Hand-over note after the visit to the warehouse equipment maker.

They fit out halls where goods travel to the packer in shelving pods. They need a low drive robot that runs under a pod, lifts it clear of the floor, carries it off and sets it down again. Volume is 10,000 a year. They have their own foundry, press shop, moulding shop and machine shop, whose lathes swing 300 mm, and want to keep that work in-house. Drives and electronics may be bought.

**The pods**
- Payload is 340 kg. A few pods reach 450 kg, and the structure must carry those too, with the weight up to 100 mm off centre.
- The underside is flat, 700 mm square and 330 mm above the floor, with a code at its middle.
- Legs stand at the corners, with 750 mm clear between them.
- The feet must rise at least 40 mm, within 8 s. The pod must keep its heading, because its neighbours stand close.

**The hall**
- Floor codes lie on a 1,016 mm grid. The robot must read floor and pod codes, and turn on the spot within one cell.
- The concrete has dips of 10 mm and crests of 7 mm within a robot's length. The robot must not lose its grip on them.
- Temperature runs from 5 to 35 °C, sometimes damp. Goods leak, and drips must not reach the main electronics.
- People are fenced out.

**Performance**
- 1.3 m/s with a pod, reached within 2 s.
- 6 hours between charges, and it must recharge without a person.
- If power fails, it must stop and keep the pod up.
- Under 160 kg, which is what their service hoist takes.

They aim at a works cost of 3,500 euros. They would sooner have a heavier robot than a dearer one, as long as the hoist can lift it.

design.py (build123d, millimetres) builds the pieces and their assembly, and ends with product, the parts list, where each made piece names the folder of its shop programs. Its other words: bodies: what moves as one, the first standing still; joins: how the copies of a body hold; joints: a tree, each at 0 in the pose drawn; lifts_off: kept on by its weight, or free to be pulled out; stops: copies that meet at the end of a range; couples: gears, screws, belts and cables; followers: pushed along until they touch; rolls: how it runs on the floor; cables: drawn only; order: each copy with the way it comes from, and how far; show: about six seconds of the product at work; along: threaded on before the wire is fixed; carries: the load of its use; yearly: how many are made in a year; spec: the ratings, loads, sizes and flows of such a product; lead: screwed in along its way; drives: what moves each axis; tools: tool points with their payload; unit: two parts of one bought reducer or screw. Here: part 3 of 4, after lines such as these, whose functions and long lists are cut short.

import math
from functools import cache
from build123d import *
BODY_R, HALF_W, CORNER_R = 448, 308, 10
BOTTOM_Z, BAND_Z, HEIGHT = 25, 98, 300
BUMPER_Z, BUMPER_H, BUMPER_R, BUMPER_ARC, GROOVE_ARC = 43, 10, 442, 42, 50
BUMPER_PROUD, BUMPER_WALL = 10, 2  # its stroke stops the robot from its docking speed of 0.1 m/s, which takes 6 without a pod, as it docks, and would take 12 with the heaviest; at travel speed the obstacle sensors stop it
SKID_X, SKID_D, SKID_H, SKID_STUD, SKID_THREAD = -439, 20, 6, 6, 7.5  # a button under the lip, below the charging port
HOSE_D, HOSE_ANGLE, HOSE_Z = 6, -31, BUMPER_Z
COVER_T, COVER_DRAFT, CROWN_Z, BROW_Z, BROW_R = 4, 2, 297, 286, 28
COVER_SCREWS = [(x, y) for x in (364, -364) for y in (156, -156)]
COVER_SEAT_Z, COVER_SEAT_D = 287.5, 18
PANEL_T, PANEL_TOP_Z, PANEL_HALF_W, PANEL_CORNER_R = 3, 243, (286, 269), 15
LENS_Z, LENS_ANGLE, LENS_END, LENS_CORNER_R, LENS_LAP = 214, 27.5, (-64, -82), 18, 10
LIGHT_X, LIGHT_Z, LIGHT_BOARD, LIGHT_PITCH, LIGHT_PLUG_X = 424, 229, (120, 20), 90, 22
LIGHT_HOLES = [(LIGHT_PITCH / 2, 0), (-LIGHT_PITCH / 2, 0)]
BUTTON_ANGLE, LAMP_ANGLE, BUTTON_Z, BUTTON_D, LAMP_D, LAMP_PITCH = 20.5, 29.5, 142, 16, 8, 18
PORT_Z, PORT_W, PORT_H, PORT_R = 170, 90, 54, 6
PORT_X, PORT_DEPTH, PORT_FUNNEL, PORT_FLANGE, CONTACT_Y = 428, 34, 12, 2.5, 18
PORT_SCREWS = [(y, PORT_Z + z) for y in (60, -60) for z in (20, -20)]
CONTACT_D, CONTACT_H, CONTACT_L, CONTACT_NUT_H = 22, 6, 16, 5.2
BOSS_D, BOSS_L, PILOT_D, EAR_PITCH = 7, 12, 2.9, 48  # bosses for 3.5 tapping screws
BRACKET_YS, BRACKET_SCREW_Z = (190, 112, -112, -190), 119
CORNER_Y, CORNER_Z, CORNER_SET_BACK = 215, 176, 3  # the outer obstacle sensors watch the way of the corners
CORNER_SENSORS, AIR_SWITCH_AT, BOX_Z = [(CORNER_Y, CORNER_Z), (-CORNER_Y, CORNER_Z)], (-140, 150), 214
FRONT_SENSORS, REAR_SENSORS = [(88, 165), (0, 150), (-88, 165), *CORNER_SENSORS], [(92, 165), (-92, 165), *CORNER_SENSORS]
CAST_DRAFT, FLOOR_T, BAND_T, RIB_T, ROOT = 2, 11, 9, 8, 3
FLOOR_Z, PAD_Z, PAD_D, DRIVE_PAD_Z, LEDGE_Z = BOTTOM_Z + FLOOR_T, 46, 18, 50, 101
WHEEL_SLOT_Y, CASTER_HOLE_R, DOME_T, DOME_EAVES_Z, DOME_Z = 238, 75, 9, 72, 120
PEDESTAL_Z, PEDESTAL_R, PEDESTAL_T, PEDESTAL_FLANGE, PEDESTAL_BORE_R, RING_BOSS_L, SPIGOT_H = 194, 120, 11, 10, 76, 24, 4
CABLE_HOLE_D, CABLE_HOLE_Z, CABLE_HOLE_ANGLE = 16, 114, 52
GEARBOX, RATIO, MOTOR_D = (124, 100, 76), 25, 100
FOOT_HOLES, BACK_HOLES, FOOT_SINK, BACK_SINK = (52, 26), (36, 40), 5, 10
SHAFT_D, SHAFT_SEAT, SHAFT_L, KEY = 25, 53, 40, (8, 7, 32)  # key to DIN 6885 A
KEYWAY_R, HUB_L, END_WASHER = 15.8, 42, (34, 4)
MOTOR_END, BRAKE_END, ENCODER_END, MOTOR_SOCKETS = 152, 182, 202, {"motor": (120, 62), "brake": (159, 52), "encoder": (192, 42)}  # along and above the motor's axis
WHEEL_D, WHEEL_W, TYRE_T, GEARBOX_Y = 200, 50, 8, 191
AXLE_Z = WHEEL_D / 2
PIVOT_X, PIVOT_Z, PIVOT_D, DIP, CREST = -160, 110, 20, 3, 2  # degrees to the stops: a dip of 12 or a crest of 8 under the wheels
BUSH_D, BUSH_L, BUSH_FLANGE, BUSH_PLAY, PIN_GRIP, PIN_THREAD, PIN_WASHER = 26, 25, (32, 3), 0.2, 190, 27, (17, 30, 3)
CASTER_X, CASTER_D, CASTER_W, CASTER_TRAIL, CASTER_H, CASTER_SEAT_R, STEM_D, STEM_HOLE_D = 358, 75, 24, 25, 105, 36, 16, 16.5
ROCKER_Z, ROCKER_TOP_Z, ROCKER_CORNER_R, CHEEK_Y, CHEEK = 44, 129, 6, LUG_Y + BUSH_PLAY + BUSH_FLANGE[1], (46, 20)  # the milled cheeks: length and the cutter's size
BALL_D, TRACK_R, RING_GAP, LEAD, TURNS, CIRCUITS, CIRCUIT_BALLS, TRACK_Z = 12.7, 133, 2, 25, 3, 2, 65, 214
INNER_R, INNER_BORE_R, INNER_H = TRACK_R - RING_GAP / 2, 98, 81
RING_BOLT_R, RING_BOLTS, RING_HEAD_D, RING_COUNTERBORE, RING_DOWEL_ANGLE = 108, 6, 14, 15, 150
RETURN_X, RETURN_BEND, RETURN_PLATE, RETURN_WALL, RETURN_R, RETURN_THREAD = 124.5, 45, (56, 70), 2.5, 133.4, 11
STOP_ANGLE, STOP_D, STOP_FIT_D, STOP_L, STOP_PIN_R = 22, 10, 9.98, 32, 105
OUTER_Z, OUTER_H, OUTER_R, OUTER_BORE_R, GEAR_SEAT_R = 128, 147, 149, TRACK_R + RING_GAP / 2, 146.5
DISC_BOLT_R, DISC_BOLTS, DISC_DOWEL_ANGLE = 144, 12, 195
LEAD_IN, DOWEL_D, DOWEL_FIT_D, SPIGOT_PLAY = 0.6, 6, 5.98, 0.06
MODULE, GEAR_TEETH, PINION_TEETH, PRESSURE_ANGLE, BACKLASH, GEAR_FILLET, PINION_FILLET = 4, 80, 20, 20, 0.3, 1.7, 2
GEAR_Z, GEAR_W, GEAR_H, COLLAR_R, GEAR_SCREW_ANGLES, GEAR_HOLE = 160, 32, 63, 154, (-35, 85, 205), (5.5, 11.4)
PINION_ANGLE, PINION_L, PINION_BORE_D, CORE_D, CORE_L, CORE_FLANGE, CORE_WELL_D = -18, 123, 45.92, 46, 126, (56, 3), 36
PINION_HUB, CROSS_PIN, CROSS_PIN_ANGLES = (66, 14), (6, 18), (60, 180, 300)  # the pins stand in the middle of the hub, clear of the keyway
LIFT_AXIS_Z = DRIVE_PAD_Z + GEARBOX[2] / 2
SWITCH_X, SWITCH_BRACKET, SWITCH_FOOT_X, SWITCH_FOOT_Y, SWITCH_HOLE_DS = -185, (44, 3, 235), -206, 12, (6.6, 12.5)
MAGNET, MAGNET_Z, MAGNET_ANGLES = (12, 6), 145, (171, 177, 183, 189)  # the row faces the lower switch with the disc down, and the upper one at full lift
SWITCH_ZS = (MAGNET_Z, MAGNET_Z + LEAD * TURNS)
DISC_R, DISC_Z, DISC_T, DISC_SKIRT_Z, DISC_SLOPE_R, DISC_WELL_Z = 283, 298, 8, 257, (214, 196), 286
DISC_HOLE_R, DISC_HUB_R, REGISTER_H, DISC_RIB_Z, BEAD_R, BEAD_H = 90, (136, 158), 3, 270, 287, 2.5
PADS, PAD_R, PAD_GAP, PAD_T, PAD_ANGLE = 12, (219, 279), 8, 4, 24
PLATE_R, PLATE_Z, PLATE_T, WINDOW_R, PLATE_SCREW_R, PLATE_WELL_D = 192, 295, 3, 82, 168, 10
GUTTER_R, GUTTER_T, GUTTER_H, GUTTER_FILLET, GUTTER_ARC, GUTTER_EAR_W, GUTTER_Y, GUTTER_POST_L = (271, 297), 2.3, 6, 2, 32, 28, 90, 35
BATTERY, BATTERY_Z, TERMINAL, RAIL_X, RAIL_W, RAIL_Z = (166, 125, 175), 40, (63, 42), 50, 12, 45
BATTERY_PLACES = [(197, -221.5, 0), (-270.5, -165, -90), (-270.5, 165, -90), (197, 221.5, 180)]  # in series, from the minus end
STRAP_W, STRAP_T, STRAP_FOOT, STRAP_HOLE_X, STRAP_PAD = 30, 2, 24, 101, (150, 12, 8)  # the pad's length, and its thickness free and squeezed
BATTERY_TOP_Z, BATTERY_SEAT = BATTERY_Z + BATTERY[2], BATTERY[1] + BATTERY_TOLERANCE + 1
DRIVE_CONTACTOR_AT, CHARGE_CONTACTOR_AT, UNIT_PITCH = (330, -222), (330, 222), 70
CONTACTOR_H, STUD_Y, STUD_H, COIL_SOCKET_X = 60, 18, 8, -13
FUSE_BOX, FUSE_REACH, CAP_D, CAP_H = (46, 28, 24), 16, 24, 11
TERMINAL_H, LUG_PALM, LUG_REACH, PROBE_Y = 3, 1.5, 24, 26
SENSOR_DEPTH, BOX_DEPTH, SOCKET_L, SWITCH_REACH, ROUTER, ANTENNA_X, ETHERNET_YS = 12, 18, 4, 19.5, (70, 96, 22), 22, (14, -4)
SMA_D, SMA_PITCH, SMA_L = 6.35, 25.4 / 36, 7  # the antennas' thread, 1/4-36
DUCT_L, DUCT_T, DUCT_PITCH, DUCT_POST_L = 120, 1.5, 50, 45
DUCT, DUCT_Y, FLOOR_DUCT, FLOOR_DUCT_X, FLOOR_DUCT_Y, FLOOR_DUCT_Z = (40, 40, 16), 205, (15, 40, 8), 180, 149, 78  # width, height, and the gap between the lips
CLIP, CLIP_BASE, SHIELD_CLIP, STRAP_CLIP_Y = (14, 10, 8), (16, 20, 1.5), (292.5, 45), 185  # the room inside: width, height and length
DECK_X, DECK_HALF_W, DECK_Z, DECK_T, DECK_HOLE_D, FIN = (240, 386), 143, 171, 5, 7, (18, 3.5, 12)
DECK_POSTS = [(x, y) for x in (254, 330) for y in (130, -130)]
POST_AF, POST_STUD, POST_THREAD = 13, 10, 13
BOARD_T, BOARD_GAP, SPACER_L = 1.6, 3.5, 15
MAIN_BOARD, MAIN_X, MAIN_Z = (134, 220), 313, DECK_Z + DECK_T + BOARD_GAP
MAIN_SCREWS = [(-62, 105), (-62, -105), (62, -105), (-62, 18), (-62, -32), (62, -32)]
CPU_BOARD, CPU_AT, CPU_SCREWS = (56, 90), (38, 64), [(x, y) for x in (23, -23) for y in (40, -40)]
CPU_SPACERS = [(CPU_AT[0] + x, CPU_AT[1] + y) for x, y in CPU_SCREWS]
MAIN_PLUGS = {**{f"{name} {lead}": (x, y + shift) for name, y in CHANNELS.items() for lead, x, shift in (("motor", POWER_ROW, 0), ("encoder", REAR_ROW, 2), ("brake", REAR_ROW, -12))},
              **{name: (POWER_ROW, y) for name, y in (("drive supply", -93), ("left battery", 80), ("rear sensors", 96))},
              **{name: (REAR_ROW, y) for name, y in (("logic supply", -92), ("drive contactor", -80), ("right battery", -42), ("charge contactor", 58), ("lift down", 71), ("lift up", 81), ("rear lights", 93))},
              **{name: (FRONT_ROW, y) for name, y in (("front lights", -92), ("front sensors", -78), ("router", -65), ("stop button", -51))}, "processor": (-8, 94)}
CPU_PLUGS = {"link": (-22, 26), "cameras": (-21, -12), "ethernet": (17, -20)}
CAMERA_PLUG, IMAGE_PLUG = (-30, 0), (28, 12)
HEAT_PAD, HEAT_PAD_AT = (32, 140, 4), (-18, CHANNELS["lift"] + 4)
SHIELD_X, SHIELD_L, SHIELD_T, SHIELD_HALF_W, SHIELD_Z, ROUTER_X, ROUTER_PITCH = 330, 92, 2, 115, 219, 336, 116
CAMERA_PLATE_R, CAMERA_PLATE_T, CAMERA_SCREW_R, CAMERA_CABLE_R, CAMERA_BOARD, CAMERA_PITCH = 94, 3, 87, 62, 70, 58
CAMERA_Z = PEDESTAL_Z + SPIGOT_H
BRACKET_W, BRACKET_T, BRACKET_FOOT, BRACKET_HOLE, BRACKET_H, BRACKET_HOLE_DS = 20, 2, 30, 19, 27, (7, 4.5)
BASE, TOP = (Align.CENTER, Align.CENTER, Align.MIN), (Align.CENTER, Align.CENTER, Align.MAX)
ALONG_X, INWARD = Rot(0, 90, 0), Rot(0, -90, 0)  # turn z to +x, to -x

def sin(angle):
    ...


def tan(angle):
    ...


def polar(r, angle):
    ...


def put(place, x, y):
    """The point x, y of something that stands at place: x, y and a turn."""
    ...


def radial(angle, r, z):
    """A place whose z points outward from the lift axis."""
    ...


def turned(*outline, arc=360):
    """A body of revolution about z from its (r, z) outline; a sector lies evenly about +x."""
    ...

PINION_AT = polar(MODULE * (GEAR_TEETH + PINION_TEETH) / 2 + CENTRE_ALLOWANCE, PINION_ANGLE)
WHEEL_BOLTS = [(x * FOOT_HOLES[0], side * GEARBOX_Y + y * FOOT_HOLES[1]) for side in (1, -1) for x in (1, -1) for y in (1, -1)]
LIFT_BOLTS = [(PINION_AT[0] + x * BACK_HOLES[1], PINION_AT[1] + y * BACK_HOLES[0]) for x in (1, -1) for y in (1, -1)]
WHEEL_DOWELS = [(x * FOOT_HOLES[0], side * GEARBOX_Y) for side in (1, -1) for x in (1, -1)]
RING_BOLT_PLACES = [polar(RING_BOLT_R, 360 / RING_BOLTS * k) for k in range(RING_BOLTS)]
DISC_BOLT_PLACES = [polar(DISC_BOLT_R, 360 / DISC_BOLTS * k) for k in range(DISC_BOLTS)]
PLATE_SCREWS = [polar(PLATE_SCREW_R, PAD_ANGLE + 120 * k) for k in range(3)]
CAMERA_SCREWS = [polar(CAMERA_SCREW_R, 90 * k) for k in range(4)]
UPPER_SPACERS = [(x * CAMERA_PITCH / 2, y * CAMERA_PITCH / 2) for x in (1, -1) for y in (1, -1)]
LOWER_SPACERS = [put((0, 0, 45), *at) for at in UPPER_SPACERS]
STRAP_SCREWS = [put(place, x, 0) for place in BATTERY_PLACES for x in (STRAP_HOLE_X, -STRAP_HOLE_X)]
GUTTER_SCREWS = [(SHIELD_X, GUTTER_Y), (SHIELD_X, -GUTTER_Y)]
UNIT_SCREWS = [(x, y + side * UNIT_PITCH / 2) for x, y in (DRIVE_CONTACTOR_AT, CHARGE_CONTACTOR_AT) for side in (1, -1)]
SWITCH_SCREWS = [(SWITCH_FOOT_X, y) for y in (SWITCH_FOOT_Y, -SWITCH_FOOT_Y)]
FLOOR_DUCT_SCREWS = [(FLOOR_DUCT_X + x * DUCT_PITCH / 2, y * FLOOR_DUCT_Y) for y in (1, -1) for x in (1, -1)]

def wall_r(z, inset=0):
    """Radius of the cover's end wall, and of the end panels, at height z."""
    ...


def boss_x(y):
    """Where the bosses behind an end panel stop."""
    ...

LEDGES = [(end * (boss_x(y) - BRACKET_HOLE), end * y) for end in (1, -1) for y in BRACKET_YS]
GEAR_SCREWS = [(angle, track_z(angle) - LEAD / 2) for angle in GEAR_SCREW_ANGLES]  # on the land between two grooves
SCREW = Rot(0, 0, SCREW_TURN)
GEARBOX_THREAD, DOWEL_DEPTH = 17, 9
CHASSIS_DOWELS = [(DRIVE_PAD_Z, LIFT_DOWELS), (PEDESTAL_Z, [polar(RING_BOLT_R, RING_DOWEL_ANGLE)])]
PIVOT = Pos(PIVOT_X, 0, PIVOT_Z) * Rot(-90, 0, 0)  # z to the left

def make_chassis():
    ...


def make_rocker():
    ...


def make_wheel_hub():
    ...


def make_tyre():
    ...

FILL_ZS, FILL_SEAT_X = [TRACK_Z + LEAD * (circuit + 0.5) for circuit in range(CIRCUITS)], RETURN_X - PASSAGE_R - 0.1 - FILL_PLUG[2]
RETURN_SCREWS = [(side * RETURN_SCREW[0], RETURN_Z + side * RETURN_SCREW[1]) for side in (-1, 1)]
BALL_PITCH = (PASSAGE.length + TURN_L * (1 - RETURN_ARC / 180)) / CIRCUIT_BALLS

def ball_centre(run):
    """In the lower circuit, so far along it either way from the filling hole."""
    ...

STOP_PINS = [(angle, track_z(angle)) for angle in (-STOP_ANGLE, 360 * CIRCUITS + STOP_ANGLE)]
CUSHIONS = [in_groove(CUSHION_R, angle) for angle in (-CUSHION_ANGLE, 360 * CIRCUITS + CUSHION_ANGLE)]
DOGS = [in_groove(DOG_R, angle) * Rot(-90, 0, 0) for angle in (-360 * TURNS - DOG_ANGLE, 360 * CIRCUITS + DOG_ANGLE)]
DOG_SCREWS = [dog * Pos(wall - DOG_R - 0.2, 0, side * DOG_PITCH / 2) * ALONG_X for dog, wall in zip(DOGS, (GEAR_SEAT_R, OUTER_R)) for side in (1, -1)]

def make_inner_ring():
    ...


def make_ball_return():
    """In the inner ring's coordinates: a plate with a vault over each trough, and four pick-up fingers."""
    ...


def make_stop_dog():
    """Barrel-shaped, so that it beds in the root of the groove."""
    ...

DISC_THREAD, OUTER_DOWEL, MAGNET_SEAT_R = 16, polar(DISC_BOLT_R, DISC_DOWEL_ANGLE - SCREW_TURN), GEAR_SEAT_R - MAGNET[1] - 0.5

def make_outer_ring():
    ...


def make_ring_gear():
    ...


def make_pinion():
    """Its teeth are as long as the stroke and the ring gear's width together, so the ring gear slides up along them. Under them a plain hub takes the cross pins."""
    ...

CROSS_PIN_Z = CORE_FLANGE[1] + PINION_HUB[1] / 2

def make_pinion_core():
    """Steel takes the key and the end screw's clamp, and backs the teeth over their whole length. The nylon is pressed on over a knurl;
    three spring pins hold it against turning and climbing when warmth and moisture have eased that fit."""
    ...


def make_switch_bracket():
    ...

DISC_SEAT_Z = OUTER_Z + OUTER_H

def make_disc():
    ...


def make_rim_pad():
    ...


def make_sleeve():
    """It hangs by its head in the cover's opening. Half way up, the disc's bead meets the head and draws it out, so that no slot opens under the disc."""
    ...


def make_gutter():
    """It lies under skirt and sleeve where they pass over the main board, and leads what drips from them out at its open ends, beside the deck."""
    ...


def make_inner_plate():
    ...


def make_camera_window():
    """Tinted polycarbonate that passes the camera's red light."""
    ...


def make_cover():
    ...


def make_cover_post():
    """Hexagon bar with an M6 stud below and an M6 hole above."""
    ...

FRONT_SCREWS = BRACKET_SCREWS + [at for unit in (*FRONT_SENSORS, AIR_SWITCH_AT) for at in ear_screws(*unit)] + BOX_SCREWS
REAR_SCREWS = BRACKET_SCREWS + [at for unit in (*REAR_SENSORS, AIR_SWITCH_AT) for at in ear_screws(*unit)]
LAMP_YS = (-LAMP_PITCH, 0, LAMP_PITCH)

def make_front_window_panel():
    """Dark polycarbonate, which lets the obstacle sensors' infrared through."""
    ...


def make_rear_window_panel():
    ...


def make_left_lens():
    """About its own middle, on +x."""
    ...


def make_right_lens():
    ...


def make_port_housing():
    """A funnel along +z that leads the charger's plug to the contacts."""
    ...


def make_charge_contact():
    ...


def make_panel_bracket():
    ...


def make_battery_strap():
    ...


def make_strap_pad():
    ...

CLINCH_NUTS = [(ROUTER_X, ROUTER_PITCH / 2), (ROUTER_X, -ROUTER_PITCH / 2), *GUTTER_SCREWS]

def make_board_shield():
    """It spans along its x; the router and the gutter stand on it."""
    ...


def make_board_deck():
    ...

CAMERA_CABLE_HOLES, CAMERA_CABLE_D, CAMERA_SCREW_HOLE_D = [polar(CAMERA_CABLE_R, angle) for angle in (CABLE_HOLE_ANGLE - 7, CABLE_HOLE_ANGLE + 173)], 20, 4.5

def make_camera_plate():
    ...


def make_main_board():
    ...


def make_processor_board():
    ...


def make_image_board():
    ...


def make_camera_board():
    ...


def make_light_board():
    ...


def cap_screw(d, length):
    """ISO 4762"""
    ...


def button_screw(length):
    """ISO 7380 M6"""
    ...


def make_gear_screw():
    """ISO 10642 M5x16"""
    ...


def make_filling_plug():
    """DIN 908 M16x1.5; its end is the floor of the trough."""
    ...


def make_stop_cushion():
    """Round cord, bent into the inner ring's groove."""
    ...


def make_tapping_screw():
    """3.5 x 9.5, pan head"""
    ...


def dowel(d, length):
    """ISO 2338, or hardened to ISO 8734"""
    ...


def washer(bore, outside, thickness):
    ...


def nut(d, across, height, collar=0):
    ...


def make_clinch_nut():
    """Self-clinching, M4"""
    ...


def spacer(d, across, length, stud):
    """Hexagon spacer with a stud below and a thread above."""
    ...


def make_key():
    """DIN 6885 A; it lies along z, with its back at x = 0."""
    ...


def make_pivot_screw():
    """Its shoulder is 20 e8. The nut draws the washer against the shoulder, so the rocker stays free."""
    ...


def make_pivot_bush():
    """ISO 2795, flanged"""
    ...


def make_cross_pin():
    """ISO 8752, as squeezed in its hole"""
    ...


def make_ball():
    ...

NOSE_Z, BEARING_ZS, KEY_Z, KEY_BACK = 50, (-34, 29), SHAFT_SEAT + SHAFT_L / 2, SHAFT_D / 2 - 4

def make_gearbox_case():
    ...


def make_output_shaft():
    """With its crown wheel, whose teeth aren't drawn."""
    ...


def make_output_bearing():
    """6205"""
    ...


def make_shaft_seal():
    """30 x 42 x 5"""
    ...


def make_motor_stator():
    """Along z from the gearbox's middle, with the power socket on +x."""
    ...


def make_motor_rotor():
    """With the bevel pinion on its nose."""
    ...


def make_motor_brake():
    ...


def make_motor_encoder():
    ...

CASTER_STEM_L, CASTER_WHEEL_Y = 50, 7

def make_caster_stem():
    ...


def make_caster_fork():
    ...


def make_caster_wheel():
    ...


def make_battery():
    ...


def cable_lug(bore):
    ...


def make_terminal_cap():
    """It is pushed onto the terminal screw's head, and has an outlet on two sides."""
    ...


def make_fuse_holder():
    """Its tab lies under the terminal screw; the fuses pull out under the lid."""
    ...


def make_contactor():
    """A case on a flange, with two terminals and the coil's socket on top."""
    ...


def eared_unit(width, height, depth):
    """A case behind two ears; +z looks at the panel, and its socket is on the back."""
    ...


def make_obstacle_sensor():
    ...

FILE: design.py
def make_bumper():
    """An air tube of deep D section with plugged ends, bent into its groove; the hose enters from behind."""
    depth = BODY_R + BUMPER_PROUD - BUMPER_R
    with BuildPart() as tube:
        with BuildSketch(Plane.XZ.rotated((0, 0, -BUMPER_ARC))) as section, Locations((BUMPER_R, BUMPER_Z)):
            Rectangle(depth, BUMPER_H - 0.2, align=(Align.MIN, Align.CENTER))
            fillet(section.vertices().group_by(Axis.X)[-1], 4.5)
        revolve(axis=Axis.Z, revolution_arc=2 * BUMPER_ARC)
        with BuildSketch(Plane.XZ.rotated((0, 0, 1 - BUMPER_ARC))), Locations((BUMPER_R + depth / 2, BUMPER_Z)):
            SlotOverall(depth - 2 * BUMPER_WALL, BUMPER_H - 2 * BUMPER_WALL)
        revolve(axis=Axis.Z, revolution_arc=2 * (BUMPER_ARC - 1), mode=Mode.SUBTRACT)
        with Locations(radial(HOSE_ANGLE, BUMPER_R, BUMPER_Z)):
            Cylinder(1.5, 8, mode=Mode.SUBTRACT)
    return tube.part


def make_skid():
    with BuildPart() as skid:
        Cylinder(SKID_D / 2, SKID_H, align=TOP)
        fillet(skid.edges().group_by(Axis.Z)[0], SKID_H - 1)
        Cylinder(2.5, SKID_STUD, align=BASE)
    return skid.part


def make_button():
    """Its cap is sunk in a low bezel, which stays inside the band's circle."""
    return turned((0, -26), (7, -26), (7, -13), (BUTTON_D / 2, -13), (BUTTON_D / 2, 0), (10, 0), (10, 1.2), (9, 2), (7.5, 2), (7.2, 0.6), (4, 1.2), (0, 1.4))


def make_lamp_bar():
    """Three white lamps whose lenses are bonded into the panel."""
    with BuildPart() as bar:
        with Locations((0, 0, -PANEL_T - 1)):
            Box(12, 2 * LAMP_PITCH + 12, 9, align=TOP)
        with Locations(*[(0, y, -y * y / (2 * BODY_R)) for y in LAMP_YS]):
            add(turned((0, -PANEL_T - 2), (LAMP_D / 2 - 0.05, -PANEL_T - 2), (LAMP_D / 2 - 0.05, 0.3), (2.5, 1.2), (0, 1.6)))
    return bar.part


def make_grommet():
    """For a 20 mm hole in 3 mm sheet."""
    bore, neck, lip, top = CAMERA_CABLE_D / 2 - 3, CAMERA_CABLE_D / 2, CAMERA_CABLE_D / 2 + 1.5, CAMERA_PLATE_T
    return turned((bore, -2), (neck, -2), (lip, 0), (neck, 0), (neck, top), (lip, top), (neck, top + 2), (bore, top + 2))


def make_cable_bush():
    """Split, for a 16 mm hole in the pedestal's wall; its head is on z = 0."""
    neck, barb = CABLE_HOLE_D / 2, -PEDESTAL_T - 1.5
    return turned((3, barb - 3), (neck - 1, barb - 3), (neck + 1, barb), (neck, barb), (neck, 0), (neck + 2, 0), (neck + 2, 2), (3, 2))


def cable_duct(width, height, gap, hole_d):
    """It keeps the loom off the ring gear and the disc; the cables are laid in between its lips."""
    with BuildPart() as duct:
        with BuildSketch(Plane.YZ), Locations((0, height / 2)):
            RectangleRounded(width, height, DUCT_T + 0.5)
            RectangleRounded(width - 2 * DUCT_T, height - 2 * DUCT_T, 0.5, mode=Mode.SUBTRACT)
            Rectangle(gap, height, align=(Align.CENTER, Align.MIN), mode=Mode.SUBTRACT)
        extrude(amount=DUCT_L / 2, both=True)
        with Locations((DUCT_PITCH / 2, 0, DUCT_T), (-DUCT_PITCH / 2, 0, DUCT_T)):
            Hole(hole_d / 2, DUCT_T)
    return duct.part


def make_cable_clip():
    """Self-adhesive; the cables run along its y."""
    (width, height, length), wall = CLIP, 1
    with BuildPart() as clip:
        with BuildSketch(Plane.XZ), Locations((0, CLIP_BASE[2] + height / 2)):
            RectangleRounded(width + 2 * wall, height + 2 * wall, 2)
            RectangleRounded(width, height, 1, mode=Mode.SUBTRACT)
            Rectangle(2, height, align=(Align.CENTER, Align.MIN), mode=Mode.SUBTRACT)
        extrude(amount=length / 2, both=True)
        Box(*CLIP_BASE, align=BASE)
    return clip.part


def make_lift_switch():
    """Magnetic, M12 x 1; its face looks along +z, clear of the gear's teeth and 19 from the magnets."""
    return turned((0, -30), (4, -30), (4, -24), (6, -24), (6, SWITCH_REACH), (0, SWITCH_REACH))


def make_router():
    with BuildPart() as router:
        with BuildSketch():
            RectangleRounded(20, ROUTER_PITCH + 12, 4)
            with Locations((0, ROUTER_PITCH / 2), (0, -ROUTER_PITCH / 2)):
                Circle(2.4, mode=Mode.SUBTRACT)
        extrude(amount=2)
        with BuildSketch():
            RectangleRounded(*ROUTER[:2], 6)
        extrude(amount=ROUTER[2])
        chamfer(router.edges().group_by(Axis.Z)[-1], 2)
        with Locations(*[Pos(ANTENNA_X, 0, ROUTER[2] / 2) * Rot(90 * side, 0, 0) for side in (1, -1)]):
            Cylinder(SMA_D / 2, ROUTER[1] / 2 + SMA_L, align=BASE)  # SMA sockets
        with Locations(*[(ROUTER[0] / 2, y, ROUTER[2] / 2) for y in ETHERNET_YS]):
            Box(12, 12, 10, mode=Mode.SUBTRACT)  # Ethernet: to the processor, and for service
    return router.part


def make_antenna():
    return turned((SMA_D / 2, 0), (5, 0), (5, 24), (4, 26), (3, 86), (2, 88), (0, 88), (0, SMA_L), (SMA_D / 2, SMA_L))


def make_camera():
    with BuildPart() as camera:
        Box(20, 20, 10, align=BASE)
        add(turned((0, 10), (6, 10), (6, 20), (7.5, 20), (7.5, 26), (5, 26), (3, 27), (0, 27.4)))
    return camera.part


def block(length, width, height):
    with BuildPart() as body:
        Box(length, width, height, align=BASE)
    return body.part


# Where things stand

WHEEL_DRIVES = [Location(Plane((0, side * GEARBOX_Y, AXLE_Z), x_dir=(-1, 0, 0), z_dir=(0, side, 0))) for side in (1, -1)]
LIFT_DRIVE = Pos(*PINION_AT, LIFT_AXIS_Z) * Rot(0, 0, 90)
DRIVES = [*WHEEL_DRIVES, LIFT_DRIVE]  # left, right, lift
MOTORS = [Location(Plane(drive.position, x_dir=(0, 0, 1), z_dir=Plane(drive).x_dir)) for drive in DRIVES]  # sockets up
OUTPUTS = [drive * Rot(0, 0, turn) for drive, turn in zip(DRIVES, (90, -90, 180 / PINION_TEETH))]  # keys up on the wheels; a gap of the pinion faces the gear
HUBS = [output * Pos(0, 0, SHAFT_SEAT) for output in OUTPUTS]
FRONT, REAR = ENDS = [Rot(0, 0, 0), Rot(0, 0, 180)]
CASTERS = [Pos(x, 0, CASTER_H) for x in (CASTER_X, -CASTER_X)]
BATTERIES = [Pos(x, y, BATTERY_Z) * Rot(0, 0, turn) for x, y, turn in BATTERY_PLACES]
TERMINAL_Z = BATTERY_TOP_Z + TERMINAL_H
TERMINALS = [put(place, x * TERMINAL[0], TERMINAL[1]) for place in BATTERY_PLACES for x in (1, -1)]  # minus, plus
*LUGS, FUSE = [Pos(x, y, TERMINAL_Z) * Rot(0, 0, turn) for (x, y), turn in zip(TERMINALS, (0, 180, 0, 100, -100, 0, 180, 0))]  # the fuse stands on the pack's plus terminal
LUGS += [LUGS[0] * Pos(0, 0, LUG_PALM) * Rot(0, 0, 180)]  # the charger's return lies on the first
TERMINAL_SCREWS = [place * Pos(0, 0, LUG_PALM) for place in (*LUGS[1:], FUSE)]
BALL_RUNS = [side * k * BALL_PITCH for k in range(CIRCUIT_BALLS // 2, 0, -1) for side in (1, -1)] + [0]  # in the order of filling
BALLS = [SCREW * Pos(0, 0, LEAD * circuit) * Pos(ball_centre(run)) for run in BALL_RUNS for circuit in range(CIRCUITS)]
STRAP_TOP_Z = BATTERY_TOP_Z + STRAP_PAD[2] + STRAP_T
CLIPS = [Pos(SHIELD_CLIP[0], side * SHIELD_CLIP[1], SHIELD_Z) for side in (1, -1)] + [Pos(BATTERY_PLACES[1][0], side * STRAP_CLIP_Y, STRAP_TOP_Z) * Rot(0, 0, 90) for side in (1, -1)]
CLIPS += [Pos(SWITCH_X - SWITCH_BRACKET[1], 0, sum(SWITCH_ZS) / 2) * INWARD]
SLEEVE_Z, GUTTER_Z = CROWN_Z - 0.1, SHIELD_Z + GUTTER_POST_L  # the sleeve's head lies on the cover, just outside the rim of its opening
SLEEVE_RISE = DISC_SKIRT_Z + BEAD_H + LEAD * TURNS - SLEEVE_Z
LENSES = [end * Rot(0, 0, side * LENS_ANGLE) for end in ENDS for side in (1, -1)]
LIGHTS = [end * Rot(0, 0, side * LENS_ANGLE) * Location(Plane((LIGHT_X - BOARD_T, 0, LIGHT_Z), x_dir=(0, side, 0), z_dir=(1, 0, 0))) for end in ENDS for side in (1, -1)]
BUTTON, LAMPS = radial(BUTTON_ANGLE, wall_r(BUTTON_Z - 10), BUTTON_Z), radial(LAMP_ANGLE, wall_r(BUTTON_Z), BUTTON_Z)
PORT = REAR * Pos(PORT_X, 0, PORT_Z) * INWARD
CAMERA_TOP_Z = CAMERA_Z + CAMERA_PLATE_T
CAMERA_BOARDS = [Pos(0, 0, CAMERA_TOP_Z + 2 * SPACER_L + BOARD_T), Pos(0, 0, CAMERA_Z - SPACER_L) * Rot(0, 0, 45) * Rot(180, 0, 0)]  # up, down
DUCT_POSTS, DUCT_Z = [(x * DUCT_PITCH / 2, y * DUCT_Y) for y in (1, -1) for x in (1, -1)], AXLE_Z + GEARBOX[1] / 2 + DUCT_POST_L
MAIN_TOP_Z = MAIN_Z + BOARD_T
CPU_Z = MAIN_TOP_Z + SPACER_L


def behind_panel(y, z):
    return Pos(boss_x(y), y, z) * ALONG_X


def panel_screw(y, z):
    return Pos(boss_x(y) - 2, y, z) * INWARD


def copies(name, first, last=None):
    return [f"{name}-{k}" for k in (range(first, last + 1) if last else range(1, first + 1))]


if __name__ == "__main__":
    stator, rotor, brake, encoder = make_motor_stator(), make_motor_rotor(), make_motor_brake(), make_motor_encoder()
    case, shaft, bearing, seal, key = make_gearbox_case(), make_output_shaft(), make_output_bearing(), make_shaft_seal(), make_key()
    hub, tyre, end_washer = make_wheel_hub(), make_tyre(), washer(8.4, *END_WASHER)
    bush, cross_pin, gutter_post, clinch_nut = make_pivot_bush(), make_cross_pin(), spacer(4, 7, GUTTER_POST_L, 8), make_clinch_nut()
    stem, fork, caster_wheel, stem_nut = make_caster_stem(), make_caster_fork(), make_caster_wheel(), nut(STEM_D, 24, 14.8, 4.8)
    ball, gear_screw, pad, switch, switch_nut = make_ball(), make_gear_screw(), make_rim_pad(), make_lift_switch(), nut(12, 18, 6)
    dog, magnet, terminal_cap, cable_clip = make_stop_dog(), dowel(*MAGNET), make_terminal_cap(), make_cable_clip()
    battery, strap, strap_pad, battery_lug, probe = make_battery(), make_battery_strap(), make_strap_pad(), cable_lug(5.3), block(16, 10, 5)
    left_lens, right_lens, light, tapping, bracket = make_left_lens(), make_right_lens(), make_light_board(), make_tapping_screw(), make_panel_bracket()
    sensor, air_switch, button, button_nut, lamps, bumper = make_obstacle_sensor(), eared_unit(26, 30, SENSOR_DEPTH), make_button(), nut(BUTTON_D, 24, 8), make_lamp_bar(), make_bumper()
    contact, contact_lug, contact_nut = make_charge_contact(), cable_lug(6.4), nut(6, 10, CONTACT_NUT_H)
    cover_post, deck_post, board_spacer = make_cover_post(), spacer(6, POST_AF, DECK_Z - PAD_Z, POST_STUD), spacer(3, 5.5, SPACER_L, 6)
    camera_board, camera, antenna, cover_screw, cover_washer = make_camera_board(), make_camera(), make_antenna(), button_screw(16), washer(6.4, 17, 1.6)
    m3, m4, m6, m8 = cap_screw(3, 6), cap_screw(4, 10), cap_screw(6, 12), cap_screw(8, 80)
    assembly = Compound(children=[
        make_chassis(),  # Chassis-1
        make_cover(),  # Cover-1
        *[Pos(x, y, PAD_Z) * cover_post for x, y in COVER_SCREWS],  # Cover post
        *[Pos(x, y, COVER_SEAT_Z) * cover_washer for x, y in COVER_SCREWS],  # Cover washer
        *[Pos(x, y, COVER_SEAT_Z + 1.6) * cover_screw for x, y in COVER_SCREWS],  # Cover screw, nylon patch lock
        *[end * bumper for end in ENDS],  # Bumper tube
        Pos(SKID_X, 0, BOTTOM_Z) * make_skid(),  # Skid, thread lock-1

        *[Pos(x, y, z - DOWEL_DEPTH + 1) * dowel(DOWEL_D, 16) for z, places in ((DRIVE_PAD_Z, WHEEL_DOWELS), *CHASSIS_DOWELS) for x, y in places],  # Dowel
        *[drive * case for drive in DRIVES],  # Gearbox case
        *[output * shaft for output in OUTPUTS],  # Output shaft
        *[drive * Pos(0, 0, z) * bearing for drive in DRIVES for z in BEARING_ZS],  # Output bearing
        *[drive * Pos(0, 0, NOSE_Z - 5) * seal for drive in DRIVES],  # Shaft seal
        *[motor * stator for motor in MOTORS],  # Motor stator
        *[motor * rotor for motor in MOTORS],  # Motor rotor
        *[motor * brake for motor in MOTORS],  # Motor brake
        *[motor * encoder for motor in MOTORS],  # Motor encoder
        *[Pos(x, y, DRIVE_PAD_Z + GEARBOX[1] - FOOT_SINK) * cap_screw(8, 110) for x, y in WHEEL_BOLTS],  # Wheel drive screw
        *[Pos(x, y, DRIVE_PAD_Z + GEARBOX[2] - BACK_SINK) * m8 for x, y in LIFT_BOLTS],  # Lift drive screw
        *[output * Pos(KEY_BACK, 0, KEY_Z) * key for output in OUTPUTS],  # Key
        *[place * hub for place in HUBS[:2]],  # Wheel hub
        *[place * tyre for place in HUBS[:2]],  # Tyre
        *[place * Pos(0, 0, HUB_L) * end_washer for place in HUBS],  # Shaft end washer
        *[place * Pos(0, 0, HUB_L + END_WASHER[1]) * cap_screw(8, 20) for place in HUBS],  # Shaft end screw, thread lock

        make_rocker(),  # Rocker-1
        *[Pos(PIVOT_X, side * CHEEK_Y, PIVOT_Z) * Rot(90 * side, 0, 0) * bush for side in (1, -1)],  # Pivot bush
        PIVOT * Pos(0, 0, -PIN_GRIP / 2) * Rot(180, 0, 0) * make_pivot_screw(),  # Pivot screw-1
        PIVOT * Pos(0, 0, PIN_GRIP / 2) * washer(*PIN_WASHER),  # Pivot washer-1
        PIVOT * Pos(0, 0, PIN_GRIP / 2 + PIN_WASHER[2]) * stem_nut,  # Pivot lock nut-1
        *[place * stem for place in CASTERS],  # Caster stem
        *[place * fork for place in CASTERS],  # Caster fork
        *[place * Pos(-CASTER_TRAIL, 0, CASTER_D / 2 - CASTER_H) * Rot(-90 * side, 0, 0) * Pos(0, 0, CASTER_WHEEL_Y) * caster_wheel for place in CASTERS for side in (1, -1)],  # Caster wheel
        *[Pos(x, 0, z) * stem_nut for x, z in ((CASTER_X, DOME_Z), (-CASTER_X, ROCKER_TOP_Z))],  # Caster lock nut

        SCREW * Pos(0, 0, PEDESTAL_Z) * make_inner_ring(),  # Inner ring-1
        SCREW * Pos(0, 0, PEDESTAL_Z) * make_ball_return(),  # Ball return-1
        *[SCREW * Pos(RETURN_X + RETURN_WALL, y, z) * ALONG_X * cap_screw(4, 12) for y, z in RETURN_SCREWS],  # Return screw, thread lock
        *[SCREW * Pos(FILL_SEAT_X, 0, z) * INWARD * make_filling_plug() for z in FILL_ZS],  # Filling plug, thread lock
        *[SCREW * radial(angle, STOP_PIN_R, z) * dowel(STOP_D, STOP_L) for angle, z in STOP_PINS],  # Stop pin
        *[SCREW * place * make_stop_cushion() for place in CUSHIONS],  # Stop cushion
        *[Pos(x, y, PEDESTAL_Z + INNER_H - RING_COUNTERBORE) * m8 for x, y in RING_BOLT_PLACES],  # Ring screw
        *[place * ball for place in BALLS],  # Ball
        SCREW * Pos(0, 0, OUTER_Z) * make_outer_ring(),  # Outer ring-1
        *[SCREW * place * dog for place in DOGS],  # Stop dog
        *[SCREW * place * gear_screw for place in DOG_SCREWS],  # Dog screw, thread lock
        *[radial(angle, MAGNET_SEAT_R, MAGNET_Z) * magnet for angle in MAGNET_ANGLES],  # Switch magnet
        SCREW * Pos(0, 0, GEAR_Z) * make_ring_gear(),  # Ring gear-1
        *[SCREW * radial(angle, COLLAR_R - 0.1, z) * gear_screw for angle, z in GEAR_SCREWS],  # Gear screw, thread lock
        HUBS[2] * make_pinion_core(),  # Pinion core-1
        HUBS[2] * Pos(0, 0, CORE_FLANGE[1]) * make_pinion(),  # Pinion-1
        *[HUBS[2] * radial(angle, PINION_HUB[0] / 2 - CROSS_PIN[1], CROSS_PIN_Z) * cross_pin for angle in CROSS_PIN_ANGLES],  # Cross pin
        Pos(SWITCH_X, 0, PAD_Z) * make_switch_bracket(),  # Switch bracket-1
        *[Pos(x, y, PAD_Z + SWITCH_BRACKET[1]) * m6 for x, y in SWITCH_SCREWS],  # Switch bracket screw, thread lock
        *[Pos(SWITCH_X, 0, z) * ALONG_X * switch for z in SWITCH_ZS],  # Lift limit switch
        *[Pos(SWITCH_X + x, 0, z) * ALONG_X * switch_nut for z in SWITCH_ZS for x in (0, -SWITCH_BRACKET[1] - 6)],  # Switch nut

        Pos(*polar(DISC_BOLT_R, DISC_DOWEL_ANGLE), DISC_SEAT_Z - DOWEL_DEPTH + 1) * dowel(DOWEL_D, 16),  # Disc dowel-1
        make_disc(),  # Disc-1
        *[Pos(x, y, DISC_WELL_Z) * cap_screw(5, 25) for x, y in DISC_BOLT_PLACES],  # Disc screw, thread lock
        *[Pos(0, 0, HEIGHT - PAD_T) * Rot(0, 0, PAD_ANGLE + 360 / PADS * k) * pad for k in range(PADS)],  # Rim pad
        Pos(0, 0, DISC_WELL_Z) * make_camera_window(),  # Camera window-1
        Pos(0, 0, DISC_WELL_Z) * make_inner_plate(),  # Inner plate-1
        *[Pos(x, y, DISC_WELL_Z + PLATE_T) * m4 for x, y in PLATE_SCREWS],  # Plate screw, nylon patch lock
        Pos(0, 0, SLEEVE_Z) * make_sleeve(),  # Sleeve-1

        Pos(0, 0, CAMERA_Z) * make_camera_plate(),  # Camera plate-1
        *[Pos(x, y, CAMERA_TOP_Z) * m4 for x, y in CAMERA_SCREWS],  # Camera plate screw
        *[Pos(x, y, CAMERA_Z) * make_grommet() for x, y in CAMERA_CABLE_HOLES],  # Grommet
        *[Pos(x, y, CAMERA_TOP_Z + z) * board_spacer for z in (0, SPACER_L + BOARD_T) for x, y in UPPER_SPACERS],  # Camera spacer
        *[Pos(x, y, CAMERA_Z) * Rot(180, 0, 0) * board_spacer for x, y in LOWER_SPACERS],  # Camera spacer
        Pos(0, 0, CAMERA_TOP_Z + SPACER_L) * make_image_board(),  # Image board-1
        *[place * camera_board for place in CAMERA_BOARDS],  # Camera board
        *[place * Pos(0, 0, BOARD_T) * camera for place in CAMERA_BOARDS],  # Camera
        *[place * Pos(x, y, BOARD_T) * m3 for place in CAMERA_BOARDS for x, y in UPPER_SPACERS],  # Camera board screw

        *[place * battery for place in BATTERIES],  # Battery
        *[place * Pos(0, 0, BATTERY[2] + STRAP_PAD[2] - STRAP_PAD[1]) * strap_pad for place in BATTERIES],  # Strap pad
        *[place * Pos(0, 0, PAD_Z - BATTERY_Z) * strap for place in BATTERIES],  # Battery strap
        *[Pos(x, y, PAD_Z + STRAP_T) * m6 for x, y in STRAP_SCREWS],  # Strap screw, thread lock
        *[place * battery_lug for place in LUGS],  # Battery lug
        *[place * cap_screw(5, 10) for place in TERMINAL_SCREWS],  # Terminal screw
        *[place * terminal_cap for place in TERMINAL_SCREWS],  # Terminal cap
        *[place * Pos(0, PROBE_Y, BATTERY[2]) * probe for place in BATTERIES[1:3]],  # Battery temperature sensor
        *[Pos(x, y, PAD_Z) * make_contactor() for x, y in (DRIVE_CONTACTOR_AT, CHARGE_CONTACTOR_AT)],  # Contactor
        FUSE * make_fuse_holder(),  # Main fuse-1
        *[Pos(x, y, PAD_Z + 2.5) * m6 for x, y in UNIT_SCREWS],  # Switchgear screw, thread lock
        *[Pos(x, y, DUCT_Z - DUCT_POST_L) * spacer(6, 10, DUCT_POST_L, POST_STUD) for x, y in DUCT_POSTS],  # Duct post
        *[Pos(0, y, DUCT_Z) * cable_duct(*DUCT, 6.6) for y in (DUCT_Y, -DUCT_Y)],  # Cable duct
        *[Pos(x, y, DUCT_Z + DUCT_T) * button_screw(10) for x, y in DUCT_POSTS],  # Duct screw, nylon patch lock
        *[Pos(FLOOR_DUCT_X, y, FLOOR_DUCT_Z) * cable_duct(*FLOOR_DUCT, 4.5) for y in (FLOOR_DUCT_Y, -FLOOR_DUCT_Y)],  # Floor duct
        *[Pos(x, y, FLOOR_DUCT_Z + DUCT_T) * m4 for x, y in FLOOR_DUCT_SCREWS],  # Floor duct screw, nylon patch lock
        *[place * cable_clip for place in CLIPS],  # Cable clip
        radial(CABLE_HOLE_ANGLE, PEDESTAL_R + (PEDESTAL_Z - CABLE_HOLE_Z + 11) * tan(CAST_DRAFT), CABLE_HOLE_Z) * make_cable_bush(),  # Cable bush-1

        *[Pos(x, y, PAD_Z) * deck_post for x, y in DECK_POSTS],  # Deck post
        Pos(0, 0, DECK_Z) * make_board_deck(),  # Heat sink deck-1
        Pos(MAIN_X + HEAT_PAD_AT[0], HEAT_PAD_AT[1], MAIN_Z - HEAT_PAD[2]) * block(*HEAT_PAD),  # Thermal pad-1
        Pos(MAIN_X, 0, MAIN_Z) * make_main_board(),  # Main board-1
        *[Pos(MAIN_X + x, y, MAIN_TOP_Z) * m3 for x, y in MAIN_SCREWS],  # Main board screw
        *[Pos(MAIN_X + x, y, MAIN_TOP_Z) * board_spacer for x, y in CPU_SPACERS],  # Processor spacer
        Pos(MAIN_X + CPU_AT[0], CPU_AT[1], CPU_Z) * make_processor_board(),  # Processor board-1
        *[Pos(MAIN_X + x, y, CPU_Z + BOARD_T) * m3 for x, y in CPU_SPACERS],  # Processor screw
        Pos(SHIELD_X, 0, DECK_Z + DECK_T) * Rot(0, 0, 90) * make_board_shield(),  # Board shield-1
        *[Pos(x, y, DECK_Z + DECK_T + SHIELD_T * (x == SHIELD_X)) * cap_screw(6, 16) for x, y in DECK_POSTS],  # Deck screw
        Pos(ROUTER_X, 0, SHIELD_Z) * make_router(),  # Router-1
        *[Pos(ROUTER_X + ANTENNA_X, 0, SHIELD_Z + ROUTER[2] / 2) * Rot(90 * side, 0, 0) * Pos(0, 0, ROUTER[1] / 2) * antenna for side in (1, -1)],  # Antenna
        *[Pos(ROUTER_X, y, SHIELD_Z + 2) * cap_screw(4, 8) for y in (ROUTER_PITCH / 2, -ROUTER_PITCH / 2)],  # Router screw
        *[Pos(x, y, SHIELD_Z - SHIELD_T) * Rot(180, 0, 0) * clinch_nut for x, y in CLINCH_NUTS],  # Clinch nut
        *[Pos(x, y, SHIELD_Z) * gutter_post for x, y in GUTTER_SCREWS],  # Gutter post
        Pos(0, 0, GUTTER_Z) * make_gutter(),  # Gutter-1
        *[Pos(x, y, GUTTER_Z + GUTTER_T) * m4 for x, y in GUTTER_SCREWS],  # Gutter screw, nylon patch lock

        FRONT * make_front_window_panel(),  # Front window panel-1
        REAR * make_rear_window_panel(),  # Rear window panel-1
        *[place * left_lens for place in LENSES[0::2]],  # Left light lens
        *[place * right_lens for place in LENSES[1::2]],  # Right light lens
        *[place * light for place in LIGHTS],  # Light board
        *[place * Pos(at) * Rot(180, 0, 0) * tapping for place in LIGHTS for at in LIGHT_HOLES],  # Light screw
        FRONT * BUTTON * button,  # Stop button-1
        REAR * BUTTON * button,  # Main switch-1
        *[end * radial(BUTTON_ANGLE, wall_r(BUTTON_Z + 10, PANEL_T + 8.1), BUTTON_Z) * button_nut for end in ENDS],  # Button nut
        *[end * LAMPS * lamps for end in ENDS],  # Status lamps
        *[end * behind_panel(*at) * sensor for end, places in zip(ENDS, (FRONT_SENSORS, REAR_SENSORS)) for at in places],  # Obstacle sensor
        *[end * behind_panel(*AIR_SWITCH_AT) * air_switch for end in ENDS],  # Bumper pressure switch
        Pos(boss_x(EAR_PITCH / 2), 0, BOX_Z) * ALONG_X * Rot(0, 0, 90) * eared_unit(40, 36, BOX_DEPTH),  # Interface box-1
        *[end * Pos(boss_x(y), y, LEDGE_Z) * bracket for end in ENDS for y in BRACKET_YS],  # Panel bracket
        *[FRONT * panel_screw(*at) * tapping for at in FRONT_SCREWS],  # Front panel screw
        *[REAR * panel_screw(*at) * tapping for at in REAR_SCREWS],  # Rear panel screw
        *[Pos(x, y, LEDGE_Z + BRACKET_T) * m6 for x, y in LEDGES],  # Bracket screw, thread lock
        PORT * make_port_housing(),  # Port housing-1
        *[PORT * Pos(z - PORT_Z, y, PORT_FLANGE) * tapping for y, z in PORT_SCREWS],  # Port screw
        *[PORT * Pos(0, y, PORT_DEPTH - PANEL_T) * Rot(180, 0, 0) * contact for y in (CONTACT_Y, -CONTACT_Y)],  # Charge contact
        *[PORT * Pos(0, y, PORT_DEPTH + CONTACT_NUT_H) * contact_lug for y in (CONTACT_Y, -CONTACT_Y)],  # Contact lug
        *[PORT * Pos(0, y, PORT_DEPTH + z) * contact_nut for z in (0, CONTACT_NUT_H + LUG_PALM) for y in (CONTACT_Y, -CONTACT_Y)],  # Contact nut
    ])


# Harness

class Rocking(tuple):
    """A corner of a cable that moves with the rocker."""


def cable(kind, *corners):
    """A cable along straight runs, with bends of a little over three diameters' radius."""
    (d, finish), points = kind, [Vector(corner) for corner in corners]
    ways, bodies = [(b - a).normalized() for a, b in zip(points, points[1:])], ["rocker" if isinstance(corner, Rocking) else "chassis" for corner in corners]
    through = [(bodies[0], points[0], ways[0])]
    for body, corner, before, after in zip(bodies[1:], points[1:], ways, ways[1:]):
        reach = BEND * d * tan(before.get_angle(after) / 2)
        through += [(body, corner - before * reach, before), (body, corner + after * reach, after)]
    through.append((bodies[-1], points[-1], ways[-1]))
    apart = [now for now, last in zip(through, [None, *through]) if not last or (now[1] - last[1]).length > 0.5]
    return {"d": d, "finish": finish, "through": [[body, [round(v, 1) for v in at], [round(v, 3) for v in way]] for body, at, way in apart]}


PLUS, MINUS, MOTOR_LEAD = (5.5, "red rubber"), (5.5, "black rubber"), (9, "orange rubber")  # 6 mm2, and four cores of 2.5 mm2 in a sleeve
THIN, KEY_LEAD, SIGNAL = (3, "black rubber"), (2.2, "red rubber"), (4, "grey rubber")  # two to four cores, 1 x 0.75 mm2, and up to eight cores
DATA, RIBBON, HOSE = (5, "blue rubber"), (1, "white plastic"), (4, "clear")
BEND, PIN_H, PLUG_H, POWER_PLUG_H, LUG_Z = 3.2, 3, 18, 35, TERMINAL_Z + 3.5  # a lead starts on its pins and runs straight to the top of the mated plug
LOOM_X, LOOM_Z = (279, 77), (FLOOR_DUCT_Z + 9, DUCT_Z + 8)  # the outermost lead of a loom: where it falls and rises, and its height in the two ducts
LOOM_BOW = (DUCT_Y + 10, 138)  # y and z of the bow that gives the rocker 15 of slack; it takes 9


def lead(place, *points):
    """Points given in the coordinates of something placed."""
    return [(place * Pos(point)).position for point in points]


def plug(kind, name, above=0, pin=0):
    """Straight up from a plug of the main board, to the corner of the first bend."""
    x, y = MAIN_PLUGS[name]
    height = (POWER_PLUG_H if kind[0] > 5 else PLUG_H) + BEND * kind[0] + above
    return [(MAIN_X + x, y + pin, MAIN_TOP_Z + z) for z in (PIN_H, height)]


def loom(side, across, up):
    """Aft in the floor duct, below all that turns, up in a bow before the gearbox, and aft through the duct over it; across and up give a lead's place in the bundle."""
    low, high, rise = side * (FLOOR_DUCT_Y + across), side * (DUCT_Y + across), LOOM_X[1] + up
    return [(rise, low, LOOM_Z[0] + up), (rise, side * (LOOM_BOW[0] + across), LOOM_BOW[1] + up), *[Rocking((x, high, LOOM_Z[1] + up)) for x in (rise, -DUCT_L / 2 - 12)]]


def ducted(y, z, way):
    """Through the duct over a gearbox, forward (1) or aft (-1)."""
    return [Rocking((way * x, y, z)) for x in (-DUCT_L / 2, DUCT_L / 2)]


def by_loom(start, side, across, up):
    """From the board, down between deck and battery, and along a loom."""
    fall = (LOOM_X[0] - up, side * (FLOOR_DUCT_Y + across))
    return [*start, (*fall, start[-1][2]), (*fall, LOOM_Z[0] + up), *loom(side, across, up)]


def to_motor(k, name, z):
    along, above = MOTOR_SOCKETS[name]
    return lead(MOTORS[k], (z - MOTORS[k].position.Z, 0, along), (above, 0, along))


def drive_leads(k, name, side):
    """Motor, brake and encoder of a wheel."""
    return [cable(kind, *by_loom(plug(kind, f"{name} {part}", above), side, across, up), *map(Rocking, to_motor(k, part, LOOM_Z[1] + up)))
            for kind, part, above, across, up in ((MOTOR_LEAD, "motor", 0, 0, 8), (THIN, "brake", 13, -4, 15), (SIGNAL, "encoder", 6, 0, 15))]


def to_switch(z, way):
    """From the left loom, over the rocker, through the clip between the switches, and down (-1) or up (1) behind one."""
    (x, _, height), _ = clip = clipped(4, 3 * way, way=-1)
    return [(x, 150, 203 + 3 * way), (x, 80, height), clip[1], (SWITCH_X - 44, -24, height), (SWITCH_X - 44, 0, z), (SWITCH_X - 30, 0, z)]


def to_corner(end, side):
    """Inside the cover post, and round into a corner sensor."""
    return [*lead(end, (343, side * 140, 196), (343, side * 190, 186)), *socket(end, (side * CORNER_Y, CORNER_Z), reach=12)]


def to_probe(k):
    return lead(BATTERIES[k], *[(0, PROBE_Y, BATTERY[2] + z) for z in (17, 5)])


def clipped(k, across, up=5, way=1):
    """Through a cable clip."""
    return lead(CLIPS[k], *[(across, way * y, up) for y in (-24, 24)])


def lug(k, *reaches):
    return lead(LUGS[k], *[(reach, 0, LUG_Z - TERMINAL_Z) for reach in reaches])


def fuse(x, side, reach):
    """Out of one side of the fuse holder."""
    return lead(FUSE, *[(FUSE_REACH + x, side * (FUSE_BOX[1] / 2 + y), 6) for y in (0, reach)])


def stud(unit, side, z):
    """Down onto a terminal of a contactor; its ring lug, nut and cap aren't drawn"""
    return [(unit[0], unit[1] + side * STUD_Y, height) for height in (z, PAD_Z + CONTACTOR_H + STUD_H)]


def coil_lead(name, unit, side):
    start = plug(THIN, name)
    return cable(THIN, *start, (284, side * 130, start[1][2]), *[(x, y, z) for x, y, z in ((296, side * 152, 190), (unit[0] + COIL_SOCKET_X, unit[1], 150),
                                                                                           (unit[0] + COIL_SOCKET_X, unit[1], PAD_Z + CONTACTOR_H + STUD_H))])


def socket(end, unit, pin=0, reach=14):
    """Into the back of a sensor on an end panel."""
    return lead(end * behind_panel(*unit), (pin, 0, -SENSOR_DEPTH - SOCKET_L - reach), (pin, 0, -SENSOR_DEPTH - SOCKET_L))


def box(y, z):
    back = boss_x(EAR_PITCH / 2) - BOX_DEPTH
    return [(back, y, BOX_Z + z), (back - 11, y, BOX_Z + z)]


def light(end, side, pin):
    """Into the inner (-1) or outer (1) plug of a light board."""
    return lead(end * Rot(0, 0, side * LENS_ANGLE), *[(LIGHT_X - BOARD_T - back, side * pin * LIGHT_PLUG_X, LIGHT_Z) for back in (16, PIN_H)])


def end_leads(end):
    """From one light to the other and on to the lamps, and the hose from the bumper to its pressure switch."""
    y, z = AIR_SWITCH_AT
    switch = lead(end * behind_panel(y, z), (0, -13, -6), (0, -28, -6))
    hose = lead(end * Rot(0, 0, HOSE_ANGLE), (415, 0, z), (415, 0, HOSE_Z), (BUMPER_R, 0, HOSE_Z))
    return [cable(THIN, *light(end, -1, -1)[::-1], *lead(end, (410, -100, 242), (410, 100, 242)), *light(end, 1, -1)),
            cable(THIN, *light(end, 1, 1)[::-1], *lead(end * LAMPS, (0, 0, -38), (0, 0, -PANEL_T - 10))),
            cable(HOSE, *switch, *hose)]


CPU_X, CPU_Y, CPU_TOP_Z = MAIN_X + CPU_AT[0], CPU_AT[1], CPU_Z + BOARD_T
CPU_LEADS = {name: Vector(CPU_X + x, CPU_Y + y, CPU_TOP_Z + (6 if name == "ethernet" else PIN_H)) for name, (x, y) in CPU_PLUGS.items()}
IMAGE_BOARD, ROUTER_FACE = Pos(0, 0, CAMERA_TOP_Z + SPACER_L + BOARD_T), Pos(ROUTER_X + ROUTER[0] / 2, 0, SHIELD_Z + ROUTER[2] / 2)
CONTACT_LEADS = [lead(PORT * Pos(0, y, PORT_DEPTH + CONTACT_NUT_H + 3.5), (LUG_REACH, 0, 0), (64, 0, 0)) for y in (-CONTACT_Y, CONTACT_Y)]  # plus, minus

CABLES = [
    # batteries, fuses, contactors and charging port
    cable(MINUS, *lug(0, LUG_REACH, 46), (306, -135, 234), *plug(MINUS, "drive supply", pin=-5)[::-1]),
    cable(PLUS, *lug(1, LUG_REACH, 34), *ducted(-191, LUG_Z, -1), *lug(2, 44, LUG_REACH)),
    cable(PLUS, *lug(3, LUG_REACH, 102 / sin(100)), *lug(4, LUG_REACH)),
    cable(PLUS, *lug(5, LUG_REACH, 44), *ducted(191, LUG_Z, 1), *lug(6, 34, LUG_REACH)),
    cable(PLUS, *fuse(36, 1, 24), *stud(CHARGE_CONTACTOR_AT, 1, 160)),
    cable(PLUS, *fuse(19, -1, 30), *clipped(0, 2.5, way=-1)[:1], *clipped(1, 2.5, way=-1)[1:], (310, -100, 224), *stud(DRIVE_CONTACTOR_AT, 1, 224)),
    cable(PLUS, *stud(DRIVE_CONTACTOR_AT, -1, 234)[::-1], (316, -120, 234), *plug(PLUS, "drive supply", pin=5)[::-1]),
    cable(PLUS, *stud(CHARGE_CONTACTOR_AT, -1, 146)[::-1], (308, FLOOR_DUCT_Y, 136), (266, FLOOR_DUCT_Y, LOOM_Z[0]), *loom(1, 0, 0), Rocking((-90, 216, 202)), (-170, 216, 202), (-212, 190, 230), *clipped(2, 3.5),
          (-350, 110, 234), *CONTACT_LEADS[0][::-1]),
    cable(MINUS, *lug(7, LUG_REACH, 44), (170, -200, 223), *ducted(-200, 229, -1), (-200, -200, 229), *clipped(3, -3.5), (-350, -110, 234), *CONTACT_LEADS[1][::-1]),
    cable(KEY_LEAD, *by_loom([*fuse(13, -1, 30), (289, -122, 224)], -1, 4, 19), (-190, -209, 229), *clipped(3, 1), (-340, -150, 215), *lead(REAR * BUTTON, (-3, 0, -44), (-3, 0, -26))),
    cable(KEY_LEAD, *by_loom(plug(KEY_LEAD, "logic supply"), -1, 0, 19), (-190, -205, 232), *clipped(3, 4), (-338, -144, 215), *lead(REAR * BUTTON, (3, 0, -52), (3, 0, -26))),
    coil_lead("drive contactor", DRIVE_CONTACTOR_AT, -1), coil_lead("charge contactor", CHARGE_CONTACTOR_AT, 1),
    cable(KEY_LEAD, *[(CHARGE_CONTACTOR_AT[0] + x, CHARGE_CONTACTOR_AT[1] + y, PAD_Z + CONTACTOR_H + STUD_H + z) for x, y, z in ((-4, -STUD_Y - 3, 0), (-4, -STUD_Y - 3, 10), (COIL_SOCKET_X, -4, 10), (COIL_SOCKET_X, -4, 0))]),  # the port's feed to the main board, through a 3 A fuse link at its lug
    cable(SIGNAL, *plug(SIGNAL, "stop button"), (386, -20, 212), (386, 100, 200), (397, 120, 188), (390, 122, 160), *lead(FRONT * BUTTON, (0, 0, -50), (0, 0, -26))),

    # motors, brakes and encoders
    *drive_leads(0, "left", 1), *drive_leads(1, "right", -1),
    cable(MOTOR_LEAD, *plug(MOTOR_LEAD, "lift motor"), *to_motor(2, "motor", plug(MOTOR_LEAD, "lift motor")[1][2])),
    cable(THIN, *plug(THIN, "lift brake"), (232, 30, 204), *to_motor(2, "brake", 176)),
    cable(SIGNAL, *plug(SIGNAL, "lift encoder"), (236, 50, 208), *to_motor(2, "encoder", 172)),
    # limit switches and battery temperatures
    cable(THIN, *by_loom(plug(THIN, "lift down", 3), 1, 4, 15), *to_switch(SWITCH_ZS[0], -1)),
    cable(THIN, *by_loom(plug(THIN, "lift up", 6), 1, -4, 19), *to_switch(SWITCH_ZS[1], 1)),
    cable(THIN, *by_loom(plug(THIN, "left battery", 3), 1, 4, 19), (-180, 200, 232), *to_probe(2)),
    cable(THIN, *by_loom(plug(THIN, "right battery", 17), -1, 4, 15), (-180, -190, 222), *to_probe(1)),
    # obstacle sensors, bumpers and lights
    cable(SIGNAL, *plug(SIGNAL, "front sensors"), (391, -50, 212), (391, 0, BOX_Z), (box(0, 0)[0][0] - SOCKET_L, 0, BOX_Z)),
    cable(THIN, *box(12, -12), *socket(FRONT, FRONT_SENSORS[0], reach=11)),
    cable(THIN, *box(0, -12), *socket(FRONT, FRONT_SENSORS[1])),
    cable(THIN, *box(-12, -12), *socket(FRONT, FRONT_SENSORS[2], reach=11)),
    cable(THIN, *box(-12, 4), (396, -122, 205), (386, -160, 190), *socket(FRONT, AIR_SWITCH_AT, reach=22)),
    *[cable(THIN, *box(side * 12, 12), (392, side * 110, 226), *to_corner(FRONT, side)) for side in (1, -1)],
    cable(SIGNAL, *by_loom(plug(SIGNAL, "rear sensors"), 1, 0, 19), (-190, 200, 236), *clipped(2, -1.5, 8), (-345, 132, 215), *socket(REAR, AIR_SWITCH_AT, -2, 22)),
    cable(THIN, *socket(REAR, AIR_SWITCH_AT, 3)[::-1], *socket(REAR, REAR_SENSORS[1], 2, 20)),
    cable(THIN, *socket(REAR, REAR_SENSORS[1], -2, 26)[::-1], *socket(REAR, REAR_SENSORS[0], 0, 26)),
    cable(THIN, *socket(REAR, REAR_SENSORS[0], -3, 12)[::-1], *to_corner(REAR, 1)),
    cable(THIN, *socket(REAR, AIR_SWITCH_AT, 0, 12)[::-1], *to_corner(REAR, -1)),
    cable(THIN, *plug(THIN, "front lights"), (388, -104, 209), (388, -135, 212), (376, -168, 216), *light(FRONT, -1, 1)),
    cable(THIN, *by_loom(plug(THIN, "rear lights"), 1, 4, 23), (-190, 204, 230), *clipped(2, -5), *light(REAR, -1, 1)),
    *end_leads(FRONT), *end_leads(REAR),
    # processor, router and cameras
    cable(DATA, *plug(DATA, "processor", -PLUG_H)[:1], (MAIN_X + MAIN_PLUGS["processor"][0], MAIN_PLUGS["processor"][1], CPU_LEADS["link"].Z), CPU_LEADS["link"]),
    cable(DATA, CPU_LEADS["ethernet"], CPU_LEADS["ethernet"] + Vector(29, 0, 0), *lead(ROUTER_FACE, (26, ETHERNET_YS[0], 0), (-6, ETHERNET_YS[0], 0))),
    cable(THIN, *plug(THIN, "router"), (388, -56, 209), *lead(ROUTER_FACE, (15, -30, 0), (0, -30, 0))),
    cable(DATA, *by_loom([CPU_LEADS["cameras"], CPU_LEADS["cameras"] - Vector(22, 0, 0), (281, 70, 198), (281, 122, 198)], 1, -2, 23)[:-4], (FLOOR_DUCT_X - DUCT_L / 2 - 6, FLOOR_DUCT_Y - 2, LOOM_Z[0] + 23),
          *[(*polar(r, CABLE_HOLE_ANGLE), CABLE_HOLE_Z) for r in (160, 64)], *lead(IMAGE_BOARD, (44, 47, PIN_H), (52, IMAGE_PLUG[1], PIN_H), (*IMAGE_PLUG, PIN_H))),
